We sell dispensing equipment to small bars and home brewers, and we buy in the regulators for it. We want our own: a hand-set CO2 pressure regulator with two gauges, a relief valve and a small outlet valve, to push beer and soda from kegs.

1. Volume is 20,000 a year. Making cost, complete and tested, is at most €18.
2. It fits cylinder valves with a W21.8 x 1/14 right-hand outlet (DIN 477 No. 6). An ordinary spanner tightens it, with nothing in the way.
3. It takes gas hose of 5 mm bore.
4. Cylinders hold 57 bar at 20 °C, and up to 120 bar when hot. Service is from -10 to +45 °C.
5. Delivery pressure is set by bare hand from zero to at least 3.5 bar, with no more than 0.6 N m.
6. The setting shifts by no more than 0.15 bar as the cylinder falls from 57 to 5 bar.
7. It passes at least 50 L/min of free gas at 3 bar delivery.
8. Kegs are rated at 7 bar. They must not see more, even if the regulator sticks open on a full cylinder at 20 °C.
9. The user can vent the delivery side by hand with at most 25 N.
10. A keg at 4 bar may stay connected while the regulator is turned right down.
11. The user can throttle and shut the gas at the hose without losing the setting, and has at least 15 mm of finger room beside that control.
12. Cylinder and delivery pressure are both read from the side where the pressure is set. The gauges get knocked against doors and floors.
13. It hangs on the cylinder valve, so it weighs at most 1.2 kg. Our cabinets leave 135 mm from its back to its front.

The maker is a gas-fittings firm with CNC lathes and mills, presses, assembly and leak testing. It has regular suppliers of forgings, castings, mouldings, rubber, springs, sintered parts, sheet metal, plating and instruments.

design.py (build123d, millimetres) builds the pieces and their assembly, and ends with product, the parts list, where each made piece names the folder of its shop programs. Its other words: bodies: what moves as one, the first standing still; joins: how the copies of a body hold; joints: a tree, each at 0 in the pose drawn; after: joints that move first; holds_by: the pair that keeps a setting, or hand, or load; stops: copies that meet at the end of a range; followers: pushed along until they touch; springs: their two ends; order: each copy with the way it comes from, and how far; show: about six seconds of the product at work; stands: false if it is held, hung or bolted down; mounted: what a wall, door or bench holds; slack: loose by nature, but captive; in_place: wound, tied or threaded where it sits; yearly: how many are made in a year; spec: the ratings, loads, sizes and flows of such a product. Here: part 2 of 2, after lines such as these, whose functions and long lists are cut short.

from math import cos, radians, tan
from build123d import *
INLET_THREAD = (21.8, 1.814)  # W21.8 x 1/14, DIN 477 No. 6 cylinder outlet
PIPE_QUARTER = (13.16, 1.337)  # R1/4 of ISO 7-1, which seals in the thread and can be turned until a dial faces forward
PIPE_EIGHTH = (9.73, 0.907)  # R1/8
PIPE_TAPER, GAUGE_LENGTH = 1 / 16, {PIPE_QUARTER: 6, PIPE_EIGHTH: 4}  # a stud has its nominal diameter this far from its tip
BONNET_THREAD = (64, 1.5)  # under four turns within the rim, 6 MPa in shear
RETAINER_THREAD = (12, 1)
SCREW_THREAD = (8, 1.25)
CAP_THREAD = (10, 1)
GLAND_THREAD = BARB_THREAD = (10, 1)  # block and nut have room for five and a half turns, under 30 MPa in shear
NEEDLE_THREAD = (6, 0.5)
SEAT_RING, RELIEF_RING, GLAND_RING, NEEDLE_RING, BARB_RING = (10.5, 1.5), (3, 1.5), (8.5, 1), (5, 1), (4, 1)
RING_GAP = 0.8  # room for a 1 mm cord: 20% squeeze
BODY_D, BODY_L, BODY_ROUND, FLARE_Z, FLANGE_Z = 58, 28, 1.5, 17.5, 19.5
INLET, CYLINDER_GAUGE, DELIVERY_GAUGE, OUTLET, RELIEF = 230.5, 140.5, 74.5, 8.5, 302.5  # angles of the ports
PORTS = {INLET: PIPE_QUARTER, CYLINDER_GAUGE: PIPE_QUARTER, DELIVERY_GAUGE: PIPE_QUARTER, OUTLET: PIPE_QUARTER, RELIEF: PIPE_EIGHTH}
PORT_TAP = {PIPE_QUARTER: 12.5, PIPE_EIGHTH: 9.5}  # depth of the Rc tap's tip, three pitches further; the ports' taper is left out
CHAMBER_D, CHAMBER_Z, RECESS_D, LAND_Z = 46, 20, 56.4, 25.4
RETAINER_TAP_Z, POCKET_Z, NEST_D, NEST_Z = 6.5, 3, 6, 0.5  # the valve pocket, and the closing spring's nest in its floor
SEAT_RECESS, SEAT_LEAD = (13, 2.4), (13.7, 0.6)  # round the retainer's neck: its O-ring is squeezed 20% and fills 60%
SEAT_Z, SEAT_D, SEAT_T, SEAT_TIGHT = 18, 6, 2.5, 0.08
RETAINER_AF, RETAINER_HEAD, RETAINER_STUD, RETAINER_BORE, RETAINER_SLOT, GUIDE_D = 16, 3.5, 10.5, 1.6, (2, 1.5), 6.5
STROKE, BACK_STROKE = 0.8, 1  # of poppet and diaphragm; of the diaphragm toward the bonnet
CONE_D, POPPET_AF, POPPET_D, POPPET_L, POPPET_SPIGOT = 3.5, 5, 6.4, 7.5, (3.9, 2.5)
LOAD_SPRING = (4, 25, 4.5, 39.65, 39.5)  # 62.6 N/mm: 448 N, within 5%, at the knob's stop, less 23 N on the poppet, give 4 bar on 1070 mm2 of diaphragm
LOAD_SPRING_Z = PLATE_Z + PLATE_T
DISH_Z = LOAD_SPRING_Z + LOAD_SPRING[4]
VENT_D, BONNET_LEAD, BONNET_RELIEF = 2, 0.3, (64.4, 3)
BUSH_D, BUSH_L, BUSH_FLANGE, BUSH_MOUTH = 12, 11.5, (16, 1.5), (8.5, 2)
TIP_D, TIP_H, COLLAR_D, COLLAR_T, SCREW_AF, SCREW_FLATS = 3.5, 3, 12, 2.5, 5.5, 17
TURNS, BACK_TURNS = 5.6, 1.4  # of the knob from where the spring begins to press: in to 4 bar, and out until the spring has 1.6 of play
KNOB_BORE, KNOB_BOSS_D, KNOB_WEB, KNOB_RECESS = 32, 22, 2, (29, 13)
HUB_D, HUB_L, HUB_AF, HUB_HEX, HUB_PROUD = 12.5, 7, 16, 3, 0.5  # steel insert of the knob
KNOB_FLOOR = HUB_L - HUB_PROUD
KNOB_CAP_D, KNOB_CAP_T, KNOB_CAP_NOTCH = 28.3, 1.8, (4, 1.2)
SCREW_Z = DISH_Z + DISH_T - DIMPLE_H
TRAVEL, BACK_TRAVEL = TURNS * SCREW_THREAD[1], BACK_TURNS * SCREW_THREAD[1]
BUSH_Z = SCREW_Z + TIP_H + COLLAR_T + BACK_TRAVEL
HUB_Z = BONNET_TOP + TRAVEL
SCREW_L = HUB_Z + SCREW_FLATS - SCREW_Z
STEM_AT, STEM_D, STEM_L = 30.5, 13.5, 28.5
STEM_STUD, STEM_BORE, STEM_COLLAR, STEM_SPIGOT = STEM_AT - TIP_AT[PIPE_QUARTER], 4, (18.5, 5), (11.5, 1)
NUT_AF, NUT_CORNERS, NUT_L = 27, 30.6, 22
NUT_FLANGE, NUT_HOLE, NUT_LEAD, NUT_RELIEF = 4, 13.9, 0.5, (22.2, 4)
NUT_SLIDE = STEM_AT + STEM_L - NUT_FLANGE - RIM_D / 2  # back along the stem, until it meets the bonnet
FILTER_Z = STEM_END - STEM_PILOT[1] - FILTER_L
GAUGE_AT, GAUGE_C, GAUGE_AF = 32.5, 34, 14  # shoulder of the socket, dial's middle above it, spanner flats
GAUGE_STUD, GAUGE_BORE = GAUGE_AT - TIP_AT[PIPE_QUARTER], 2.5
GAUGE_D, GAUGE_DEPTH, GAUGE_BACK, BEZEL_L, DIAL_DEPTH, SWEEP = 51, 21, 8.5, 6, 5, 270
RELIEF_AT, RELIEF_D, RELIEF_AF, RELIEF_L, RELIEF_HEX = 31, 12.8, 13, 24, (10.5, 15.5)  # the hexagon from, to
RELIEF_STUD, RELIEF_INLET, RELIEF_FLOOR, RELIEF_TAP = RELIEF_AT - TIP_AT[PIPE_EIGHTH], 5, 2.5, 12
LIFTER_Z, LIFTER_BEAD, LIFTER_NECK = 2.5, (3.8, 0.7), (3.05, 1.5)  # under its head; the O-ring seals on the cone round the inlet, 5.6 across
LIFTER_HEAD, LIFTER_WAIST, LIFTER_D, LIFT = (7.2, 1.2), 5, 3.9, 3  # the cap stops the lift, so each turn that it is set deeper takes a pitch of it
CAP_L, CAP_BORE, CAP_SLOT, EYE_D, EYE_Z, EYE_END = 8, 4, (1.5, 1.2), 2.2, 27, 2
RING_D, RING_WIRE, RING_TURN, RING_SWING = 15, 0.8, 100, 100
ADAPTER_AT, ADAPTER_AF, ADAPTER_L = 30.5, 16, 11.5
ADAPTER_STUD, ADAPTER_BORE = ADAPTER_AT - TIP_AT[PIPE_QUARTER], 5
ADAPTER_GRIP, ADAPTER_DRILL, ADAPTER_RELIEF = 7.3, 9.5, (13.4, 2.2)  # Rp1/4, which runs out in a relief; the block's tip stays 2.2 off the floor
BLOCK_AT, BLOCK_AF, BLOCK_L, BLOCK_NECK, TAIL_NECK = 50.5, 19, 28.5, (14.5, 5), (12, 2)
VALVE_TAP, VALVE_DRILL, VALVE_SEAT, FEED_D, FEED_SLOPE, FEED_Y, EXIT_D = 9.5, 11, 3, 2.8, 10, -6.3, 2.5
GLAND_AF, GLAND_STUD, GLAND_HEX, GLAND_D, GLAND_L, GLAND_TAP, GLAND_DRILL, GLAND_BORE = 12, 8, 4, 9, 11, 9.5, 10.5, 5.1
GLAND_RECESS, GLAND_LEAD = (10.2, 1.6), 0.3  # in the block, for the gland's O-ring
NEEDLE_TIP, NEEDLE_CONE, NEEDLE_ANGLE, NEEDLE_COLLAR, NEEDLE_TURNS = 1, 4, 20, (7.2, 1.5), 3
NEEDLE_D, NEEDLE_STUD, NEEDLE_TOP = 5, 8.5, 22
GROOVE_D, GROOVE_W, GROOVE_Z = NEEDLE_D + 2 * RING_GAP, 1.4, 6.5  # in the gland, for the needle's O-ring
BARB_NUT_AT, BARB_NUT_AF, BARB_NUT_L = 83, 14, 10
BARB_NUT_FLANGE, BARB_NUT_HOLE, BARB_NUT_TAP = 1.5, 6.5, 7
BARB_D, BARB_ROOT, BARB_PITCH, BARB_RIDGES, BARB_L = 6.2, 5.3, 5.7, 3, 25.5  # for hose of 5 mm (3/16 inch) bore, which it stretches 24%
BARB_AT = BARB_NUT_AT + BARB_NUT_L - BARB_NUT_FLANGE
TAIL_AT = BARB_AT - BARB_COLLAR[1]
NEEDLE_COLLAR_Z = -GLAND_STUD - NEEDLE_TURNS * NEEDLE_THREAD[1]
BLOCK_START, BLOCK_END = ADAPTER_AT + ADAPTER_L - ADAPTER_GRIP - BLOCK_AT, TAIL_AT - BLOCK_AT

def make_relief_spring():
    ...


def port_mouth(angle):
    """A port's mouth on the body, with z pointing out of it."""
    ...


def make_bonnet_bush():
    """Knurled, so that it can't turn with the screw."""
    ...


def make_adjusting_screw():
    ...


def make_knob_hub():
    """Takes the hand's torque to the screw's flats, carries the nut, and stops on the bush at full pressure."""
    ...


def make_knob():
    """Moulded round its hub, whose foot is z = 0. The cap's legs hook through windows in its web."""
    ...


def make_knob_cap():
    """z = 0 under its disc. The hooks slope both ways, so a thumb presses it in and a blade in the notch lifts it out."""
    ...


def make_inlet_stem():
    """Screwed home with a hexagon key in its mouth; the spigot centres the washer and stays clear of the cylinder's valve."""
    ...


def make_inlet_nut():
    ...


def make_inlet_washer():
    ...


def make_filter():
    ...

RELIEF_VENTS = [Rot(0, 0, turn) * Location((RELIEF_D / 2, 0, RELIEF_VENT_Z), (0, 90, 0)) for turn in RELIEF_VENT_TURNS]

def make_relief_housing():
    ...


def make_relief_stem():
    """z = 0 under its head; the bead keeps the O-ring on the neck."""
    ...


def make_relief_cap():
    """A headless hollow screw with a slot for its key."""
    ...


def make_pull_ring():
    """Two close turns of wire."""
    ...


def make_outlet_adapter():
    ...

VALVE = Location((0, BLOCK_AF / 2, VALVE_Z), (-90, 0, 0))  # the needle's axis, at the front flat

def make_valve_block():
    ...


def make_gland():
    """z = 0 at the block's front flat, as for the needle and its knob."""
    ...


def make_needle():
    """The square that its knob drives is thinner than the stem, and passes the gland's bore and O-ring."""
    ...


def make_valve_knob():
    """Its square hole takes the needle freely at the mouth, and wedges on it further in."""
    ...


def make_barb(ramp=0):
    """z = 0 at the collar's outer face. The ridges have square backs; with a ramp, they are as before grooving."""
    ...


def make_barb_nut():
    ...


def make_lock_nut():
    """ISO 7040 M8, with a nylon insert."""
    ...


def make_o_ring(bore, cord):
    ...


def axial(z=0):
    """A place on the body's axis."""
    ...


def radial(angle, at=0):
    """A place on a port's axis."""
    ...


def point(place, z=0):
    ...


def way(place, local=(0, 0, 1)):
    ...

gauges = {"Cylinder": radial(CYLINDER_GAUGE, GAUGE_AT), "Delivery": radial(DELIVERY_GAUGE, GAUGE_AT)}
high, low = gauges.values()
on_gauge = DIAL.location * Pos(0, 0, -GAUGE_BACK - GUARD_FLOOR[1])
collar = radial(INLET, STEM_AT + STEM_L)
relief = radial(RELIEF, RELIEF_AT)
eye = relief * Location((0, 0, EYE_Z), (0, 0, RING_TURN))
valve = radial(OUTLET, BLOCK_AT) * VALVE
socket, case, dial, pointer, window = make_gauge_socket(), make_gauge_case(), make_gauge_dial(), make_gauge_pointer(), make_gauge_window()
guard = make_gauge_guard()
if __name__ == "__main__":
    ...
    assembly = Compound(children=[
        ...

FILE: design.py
        axial(BUSH_Z) * make_bonnet_bush(),  # Bonnet bush-1
        axial(SCREW_Z) * make_adjusting_screw(),  # Adjusting screw-1
        axial(HUB_Z) * make_knob_hub(),  # Knob hub-1
        axial(HUB_Z) * make_knob(),  # Knob-1
        axial(HUB_Z + HUB_L) * make_lock_nut(),  # Knob nut-1
        axial(HUB_Z + KNOB_FLOOR + KNOB_RECESS[1] - KNOB_CAP_T) * make_knob_cap(),  # Knob cap-1

        radial(INLET, STEM_AT) * make_inlet_stem(),  # Inlet stem-1
        collar * Location((0, 0, -NUT_FLANGE), (0, 0, 7)) * make_inlet_nut(),  # Inlet nut-1
        collar * Pos(0, 0, STEM_COLLAR[1]) * make_inlet_washer(),  # Inlet washer-1
        radial(INLET, STEM_AT + FILTER_Z) * make_filter(),  # Filter-1
        high * socket,  # Cylinder gauge socket-1
        high * case,  # Cylinder gauge case-1
        high * dial,  # Cylinder gauge dial-1
        high * pointer,  # Cylinder gauge pointer-1
        high * window,  # Cylinder gauge window-1
        low * socket,  # Delivery gauge socket-1
        low * case,  # Delivery gauge case-1
        low * dial,  # Delivery gauge dial-1
        low * pointer,  # Delivery gauge pointer-1
        low * window,  # Delivery gauge window-1
        *[place * on_gauge * guard for place in gauges.values()],  # Gauge guard
        relief * make_relief_housing(),  # Relief housing-1
        relief * Pos(0, 0, LIFTER_Z - RELIEF_RING[1] / 2) * make_o_ring(*RELIEF_RING),  # Relief O-ring-1
        relief * Location((0, 0, LIFTER_Z), (0, 0, RING_TURN)) * make_relief_stem(),  # Relief stem-1
        relief * Pos(0, 0, LIFTER_Z + LIFTER_HEAD[1]) * make_relief_spring(),  # Relief spring-1
        relief * Pos(0, 0, RELIEF_L - CAP_L) * make_relief_cap(),  # Relief cap-1
        eye * Rot(RING_SWING + 90, 0, 0) * Pos(0, (RING_D - RING_WIRE) / 2 - 0.15, 0) * make_pull_ring(),  # Pull ring-1
        radial(OUTLET, ADAPTER_AT) * Rot(0, 0, -8) * make_outlet_adapter(),  # Outlet adapter-1
        radial(OUTLET, BLOCK_AT) * make_valve_block(),  # Valve block-1
        valve * make_gland(),  # Gland-1
        valve * Pos(0, 0, -GLAND_RING[1] / 2) * make_o_ring(*GLAND_RING),  # Gland O-ring-1
        valve * make_needle(),  # Needle-1
        valve * Pos(0, 0, GROOVE_Z + GROOVE_W / 2) * make_o_ring(*NEEDLE_RING),  # Needle O-ring-1
        valve * make_valve_knob(),  # Valve knob-1
        radial(OUTLET, TAIL_AT - RING_GAP / 2) * make_o_ring(*BARB_RING),  # Barb O-ring-1
        radial(OUTLET, BARB_AT) * make_barb(),  # Barb-1
        radial(OUTLET, BARB_NUT_AT) * Rot(0, 0, -20) * make_barb_nut(),  # Barb nut-1
    ])


def made(name, material, finish, *threads, **more):
    entry = {"folder": name.lower().replace(" ", "_"), "material": material, "finish": finish, **more}
    if threads:
        entry["threads"] = list(threads)
    return {name: entry}

def male(thread, start, end, at=Location(), outside=True):
    entry = {"male": outside, "d": thread[0], "pitch": thread[1], "from": point(at, start), "to": point(at, end)}
    return {**entry, "taper": "1:16"} if outside and thread in GAUGE_LENGTH else entry


def female(thread, start, end, at=Location()):
    return male(thread, start, end, at, False)


def o_ring(name, size, **more):
    return {f"{name} O-ring": {"bought": "ORING {}x{}".format(*size), "material": "rubber NBR", **more}}


def gauge(name, scale):
    unit = {"bought": f"slim regulator gauge {GAUGE_D} x {GAUGE_DEPTH}, 0 to {scale} bar, R1/4 below"}
    return {f"{name} gauge socket": {**unit, "material": "brass", "finish": "brass", "grams": 34, "threads": [male(PIPE_QUARTER, -1.5, -GAUGE_STUD)]},
            f"{name} gauge case": {**unit, "material": "mild steel S235", "finish": "black paint", "grams": 55},
            f"{name} gauge dial": {**unit, "material": "aluminium", "finish": "white paint", "grams": 2.4},
            f"{name} gauge pointer": {**unit, "material": "aluminium", "finish": "black paint", "grams": 0.2},
            f"{name} gauge window": {**unit, "material": "PC", "finish": "clear", "grams": 3}}


def gauge_step(name):
    return {"put": [f"{name} gauge {part}-1" for part in ("socket", "case", "dial", "pointer", "window")], "from": way(gauges[name]), "travel": 20}


def put(copy, direction, travel):
    return {"put": [copy], "from": direction, "travel": travel}


def back(direction):
    return [-v for v in direction]


BRASS, FRONT, REAR = "brass C360", [0, 1, 0], [0, -1, 0]
inlet_way, relief_way, outlet_way = way(collar), way(relief), way(radial(OUTLET))
product = {
    "name": "CO2 pressure regulator with two gauges",
    "yearly": 20000,
    "pieces": {
        **made("Body", "aluminium 6061-T6", "#dcb27c anodised aluminium", male(BONNET_THREAD, FLANGE_Z, BODY_L), female(RETAINER_THREAD, CHAMBER_Z - SEAT_RECESS[1], RETAINER_TAP_Z),
               *[female(thread, 0, -PORT_TAP[thread], port_mouth(angle)) for angle, thread in PORTS.items()]),
        **made("Closing spring", "stainless steel 304", "stainless steel"),
        **made("Poppet", BRASS, "brass"),
        **o_ring("Seat", SEAT_RING),
        **made("Seat", "acetal (POM)", "white plastic"),
        **made("Seat retainer", BRASS, "brass", male(RETAINER_THREAD, -RETAINER_STUD, -SEAT_RECESS[1])),
        **made("Centre button", "brass C260", "brass", set=True),
        **made("Diaphragm", "rubber CR", "black rubber"),  # the sheet has a ply of fabric
        **made("Diaphragm plate", "steel DC01", "zinc steel"),
        **made("Slip ring", "PET", "white plastic"),
        **made("Load spring", "spring steel", "blackened steel"),
        **made("Spring button", "steel DC01", "zinc steel"),

        **made("Bonnet", "zinc", "chrome", female(BONNET_THREAD, FLANGE_Z, BODY_L - BONNET_RELIEF[1])),
        **made("Bonnet bush", BRASS, "brass", female(SCREW_THREAD, BUSH_MOUTH[1], BUSH_L)),
        **made("Adjusting screw", "cold-heading steel C10C", "zinc steel", male(SCREW_THREAD, TIP_H + COLLAR_T + SCREW_THREAD[1], SCREW_L)),
        **made("Knob hub", "sintered steel", "steel"),
        **made("Knob", "ABS", "black plastic"),
        "Knob nut": {"bought": "ISO7040 M8"},
        **made("Knob cap", "PP", "black plastic"),
        **made("Inlet stem", BRASS, "chrome", male(PIPE_QUARTER, -STEM_STUD, -1.5)),
        **made("Inlet nut", BRASS, "chrome", female(INLET_THREAD, NUT_L, NUT_FLANGE + NUT_RELIEF[1])),
        **made("Inlet washer", "PA6", "white plastic"),
        **made("Filter", "sintered bronze", "bronze"),
        **gauge("Cylinder", 250),
        **gauge("Delivery", 6),
        **made("Gauge guard", "rubber CR", "black rubber"),
        **made("Relief housing", BRASS, "chrome", male(PIPE_EIGHTH, -RELIEF_STUD, -1), female(CAP_THREAD, RELIEF_L, RELIEF_L - RELIEF_TAP)),
        **o_ring("Relief", RELIEF_RING, hardness="90 Shore A"),  # hard, so that the gas doesn't stretch it over its seat
        **made("Relief stem", BRASS, "nickel"),
        **made("Relief spring", "stainless steel 304", "stainless steel"),
        **made("Relief cap", BRASS, "brass", male(CAP_THREAD, 0, CAP_L)),
        "Pull ring": {"bought": f"split ring {RING_D}, round wire {RING_WIRE}", "material": "stainless spring steel 301", "finish": "stainless steel", "grams": 0.4},
        **made("Outlet adapter", BRASS, "brass", male(PIPE_QUARTER, -ADAPTER_STUD, -1.5), female(PIPE_QUARTER, ADAPTER_L, ADAPTER_L - ADAPTER_DRILL + ADAPTER_RELIEF[1])),
        **made("Valve block", BRASS, "chrome", male(PIPE_QUARTER, BLOCK_START, -BLOCK_NECK[1] - 1.5), male(BARB_THREAD, BLOCK_END, BLOCK_L + TAIL_NECK[1] + 1.1),
               female(GLAND_THREAD, -GLAND_RECESS[1], -VALVE_TAP, VALVE)),
        **made("Gland", BRASS, "nickel", male(GLAND_THREAD, -GLAND_STUD, -1.1), female(NEEDLE_THREAD, -GLAND_STUD, GLAND_TAP - GLAND_STUD)),
        **o_ring("Gland", GLAND_RING),
        **made("Needle", BRASS, "brass", male(NEEDLE_THREAD, NEEDLE_COLLAR_Z + NEEDLE_STUD, NEEDLE_COLLAR_Z + 1.1)),
        **o_ring("Needle", NEEDLE_RING),
        **made("Valve knob", "ABS", "black plastic"),
        **o_ring("Barb", BARB_RING),
        **made("Barb", BRASS, "chrome"),
        **made("Barb nut", BRASS, "chrome", female(BARB_THREAD, 0, BARB_NUT_TAP)),
    },
    "bodies": {
        "frame": ["Body-1"],
        "adjuster": ["Adjusting screw-1", "Knob hub-1", "Knob-1", "Knob nut-1", "Knob cap-1"],
        "spring button": ["Spring button-1"],
        "diaphragm": ["Centre button-1", "Diaphragm-1", "Diaphragm plate-1"],  # the rubber's rim is clamped and only its middle moves
        "poppet": ["Poppet-1"],
        "needle": ["Needle-1", "Valve knob-1"],
        "relief stem": ["Relief stem-1", "Relief O-ring-1"],
        "pull ring": ["Pull ring-1"],
        "inlet nut": ["Inlet nut-1"],
        **{f"{name} pointer": [f"{name} gauge pointer-1"] for name in gauges},
    },
    "joins": [
        ["Seat-1", "Seat retainer-1", "press"], ["Bonnet bush-1", "Bonnet-1", "press"], ["Knob-1", "Knob hub-1", "overmould"], ["Knob cap-1", "Knob-1", "snap"],
        ["Centre button-1", "Diaphragm plate-1", "stake"], ["Filter-1", "Inlet stem-1", "press"], ["Inlet washer-1", "Inlet stem-1", "press"],
        ["Valve knob-1", "Needle-1", "press"], *[[f"{name} gauge window-1", f"{name} gauge case-1", "press"] for name in gauges],
        ["Gauge guard-1", "Cylinder gauge case-1", "snap"], ["Gauge guard-2", "Delivery gauge case-1", "snap"],
        # Anaerobic compound seals and locks these threads
        *[[copy, "Body-1", "glue"] for copy in ("Inlet stem-1", "Cylinder gauge socket-1", "Delivery gauge socket-1", "Outlet adapter-1", "Relief housing-1")],
        ["Valve block-1", "Outlet adapter-1", "glue"], ["Gland-1", "Valve block-1", "glue"], ["Relief cap-1", "Relief housing-1", "glue"],
    ],
    "joints": [
        {"name": "knob", "type": "screw", "on": "frame", "moves": "adjuster", "at": point(axial(BUSH_Z)), "axis": REAR, "pitch": SCREW_THREAD[1], "range": [-360 * BACK_TURNS, 360 * TURNS],
         "holds_by": ["Adjusting screw-1", "Bonnet bush-1"]},  # friction is four times what the spring can turn it back with
        {"name": "spring button", "type": "slide", "on": "frame", "moves": "spring button", "at": point(axial(DISH_Z)), "axis": REAR, "range": [LOAD_SPRING[4] - LOAD_SPRING[3], TRAVEL]},
        {"name": "diaphragm", "type": "slide", "on": "frame", "moves": "diaphragm", "at": point(axial(LAND_Z)), "axis": REAR, "range": [-BACK_STROKE, STROKE],
         "after": {"knob": 720}, "holds_by": "load"},  # the load spring pushes it in, delivery pressure back
        {"name": "poppet", "type": "slide", "on": "frame", "moves": "poppet", "at": point(axial(SEAT_Z)), "axis": REAR, "range": [0, STROKE]},
        {"name": "needle valve", "type": "screw", "on": "frame", "moves": "needle", "at": point(valve), "axis": FRONT, "pitch": NEEDLE_THREAD[1], "range": [0, 360 * NEEDLE_TURNS],
         "holds_by": ["Needle O-ring-1", "Needle-1"]},
        {"name": "relief", "type": "slide", "on": "frame", "moves": "relief stem", "at": point(relief, RELIEF_L), "axis": relief_way, "range": [0, LIFT]},
        {"name": "ring", "type": "hinge", "on": "relief stem", "moves": "pull ring", "at": point(eye), "axis": way(eye, (1, 0, 0)), "slack": True},
        {"name": "inlet nut", "type": "turn-slide", "on": "frame", "moves": "inlet nut", "at": point(collar), "axis": back(inlet_way), "range": [0, NUT_SLIDE], "holds_by": "hand"},
        *[{"name": f"{name} pointer", "type": "hinge", "on": "frame", "moves": f"{name} pointer", "at": point(place, GAUGE_C), "axis": REAR, "range": [0, SWEEP], "holds_by": "load"}
          for name, place in gauges.items()],
    ],
    "followers": [
        {"joint": "spring button", "between": ["Spring button-1", "Adjusting screw-1"], "toward": -1},
        {"joint": "poppet", "between": ["Poppet-1", "Centre button-1"], "toward": -1},
    ],
    "stops": [
        {"joint": "knob", "at": -360 * BACK_TURNS, "between": ["Adjusting screw-1", "Bonnet bush-1"]},
        {"joint": "knob", "at": 360 * TURNS, "between": ["Knob hub-1", "Bonnet bush-1"]},
        {"joint": "diaphragm", "at": -BACK_STROKE, "between": ["Diaphragm plate-1", "Bonnet-1"]},
        {"joint": "diaphragm", "at": STROKE, "between": ["Centre button-1", "Seat retainer-1"]},
        {"joint": "poppet", "at": 0, "between": ["Poppet-1", "Seat-1"]},
        {"joint": "needle valve", "at": 0, "between": ["Needle-1", "Valve block-1"]},
        {"joint": "needle valve", "at": 360 * NEEDLE_TURNS, "between": ["Needle-1", "Gland-1"]},
        {"joint": "inlet nut.slide", "at": 0, "between": ["Inlet nut-1", "Inlet stem-1"]},
        {"joint": "inlet nut.slide", "at": NUT_SLIDE, "between": ["Inlet nut-1", "Bonnet-1"]},
        {"joint": "relief", "at": 0, "between": ["Relief O-ring-1", "Relief housing-1"]},
        {"joint": "relief", "at": LIFT, "between": ["Relief stem-1", "Relief cap-1"]},
    ],
    "springs": [
        {"copy": "Load spring-1", "from": ["diaphragm", point(axial(LOAD_SPRING_Z))], "to": ["spring button", point(axial(DISH_Z))]},
        {"copy": "Closing spring-1", "from": ["frame", point(axial(NEST_Z))], "to": ["poppet", point(axial(SEAT_Z - POPPET_L))]},
        {"copy": "Relief spring-1", "from": ["relief stem", point(relief, LIFTER_Z + LIFTER_HEAD[1])], "to": ["frame", point(relief, RELIEF_L - CAP_L)]},
    ],
    "order": [
        {"put": ["Body-1"]},
        {"group": "retainer", "steps": [{"put": ["Seat retainer-1"]}, put("Seat-1", REAR, 15), put("Seat O-ring-1", REAR, 15)]},
        *[put(copy, FRONT, 35) for copy in ("Closing spring-1", "Poppet-1", "@retainer")],
        {"group": "diaphragm", "steps": [{"put": ["Diaphragm-1"]}, put("Diaphragm plate-1", FRONT, 10), put("Centre button-1", REAR, 15)]},
        *[put(copy, FRONT, 20) for copy in ("@diaphragm", "Slip ring-1", "Load spring-1", "Spring button-1")],
        {"group": "bonnet", "steps": [{"put": ["Bonnet-1"]}, put("Bonnet bush-1", REAR, 70), put("Adjusting screw-1", REAR, 90)]},
        {"group": "knob", "steps": [{"put": ["Knob hub-1"]}, put("Knob-1", FRONT, 30)]},  # it is moulded round the hub
        *[put(copy, FRONT, 60) for copy in ("@bonnet", "@knob", "Knob nut-1", "Knob cap-1")],
        {"group": "inlet", "steps": [{"put": ["Inlet stem-1"]}, put("Filter-1", inlet_way, 15), put("Inlet washer-1", inlet_way, 10), put("Inlet nut-1", back(inlet_way), 60)]},
        put("@inlet", inlet_way, 20),
        {"group": "lifter", "steps": [{"put": ["Relief stem-1"]}, put("Relief O-ring-1", back(relief_way), 5)]},
        {"group": "relief", "steps": [{"put": ["Relief housing-1"]}, *[put(copy, relief_way, 30) for copy in ("@lifter", "Relief spring-1", "Relief cap-1")],
                                      {"put": ["Pull ring-1"], "in_place": "wound"}]},
        put("@relief", relief_way, 20),
        *[put(copy, outlet_way, 20) for copy in ("Outlet adapter-1", "Valve block-1", "Barb O-ring-1", "Barb-1")],
        put("Barb nut-1", outlet_way, 40),
        {"group": "needle", "steps": [{"put": ["Gland-1"]}, put("Needle O-ring-1", FRONT, 10), put("Gland O-ring-1", REAR, 12), put("Needle-1", REAR, 35)]},
        put("@needle", FRONT, 20), put("Valve knob-1", FRONT, 20),
        *map(gauge_step, gauges),
        {"put": ["Gauge guard-1", "Gauge guard-2"], "from": REAR, "travel": 35},
    ],
    "show": [
        {"move": {"inlet nut.turn": 360}, "seconds": 0.8},
        {"move": {"Cylinder pointer": 62}, "seconds": 0.6},
        {"move": {"knob": 1440, "diaphragm": STROKE, "Delivery pointer": 125}, "seconds": 2},
        {"move": {"diaphragm": 0}, "seconds": 0.3},
        {"move": {"needle valve": 720, "diaphragm": STROKE / 4, "Delivery pointer": 120}, "seconds": 1.2},
        {"move": {"relief": LIFT, "diaphragm": STROKE, "Delivery pointer": 90}, "seconds": 0.5},
        {"move": {"relief": 0, "diaphragm": STROKE / 4, "Delivery pointer": 120}, "seconds": 0.6},
    ],
    "spec": {
        "grams": 1000,
        "mates": [["Inlet nut-1", "W21.8x1/14"]],
        "loads": [{"in": "Inlet stem-1", "bar": 138}, {"in": "Valve block-1", "bar": 9}, {"in": "Bonnet-1", "bar": 9},
                  {"joint": "knob", "newton_metres": 3}, {"joint": "needle valve", "newton_metres": 1}, {"joint": "relief", "newtons": 30}],
        "work": [{"drive": "knob", "by": "hand", "out": "spring button", "travel": TRAVEL, "newtons": 448}],
        "flows": [
            {"of": "CO2", "bar": 57, "in": point(collar, -10), "out": point(radial(OUTLET, ADAPTER_AT)),
             "open": {"diaphragm": STROKE}, "shut": {"diaphragm": 0}},
            {"of": "CO2", "bar": 4, "in": point(radial(OUTLET, ADAPTER_AT)), "out": point(radial(OUTLET, BARB_AT + BARB_L - 2)),
             "open": {"needle valve": 360 * NEEDLE_TURNS}, "shut": {"needle valve": 0}, "bore": 2},
            {"of": "CO2", "bar": 4, "in": point(relief), "out": point(relief * RELIEF_VENTS[0], -1), "open": {"relief": LIFT}, "shut": {"relief": 0}},
        ],
    },
    "stands": False,
    "mounted": ["Inlet stem-1"],  # the cylinder's valve holds the inlet nut, which clamps the stem's collar and washer
}
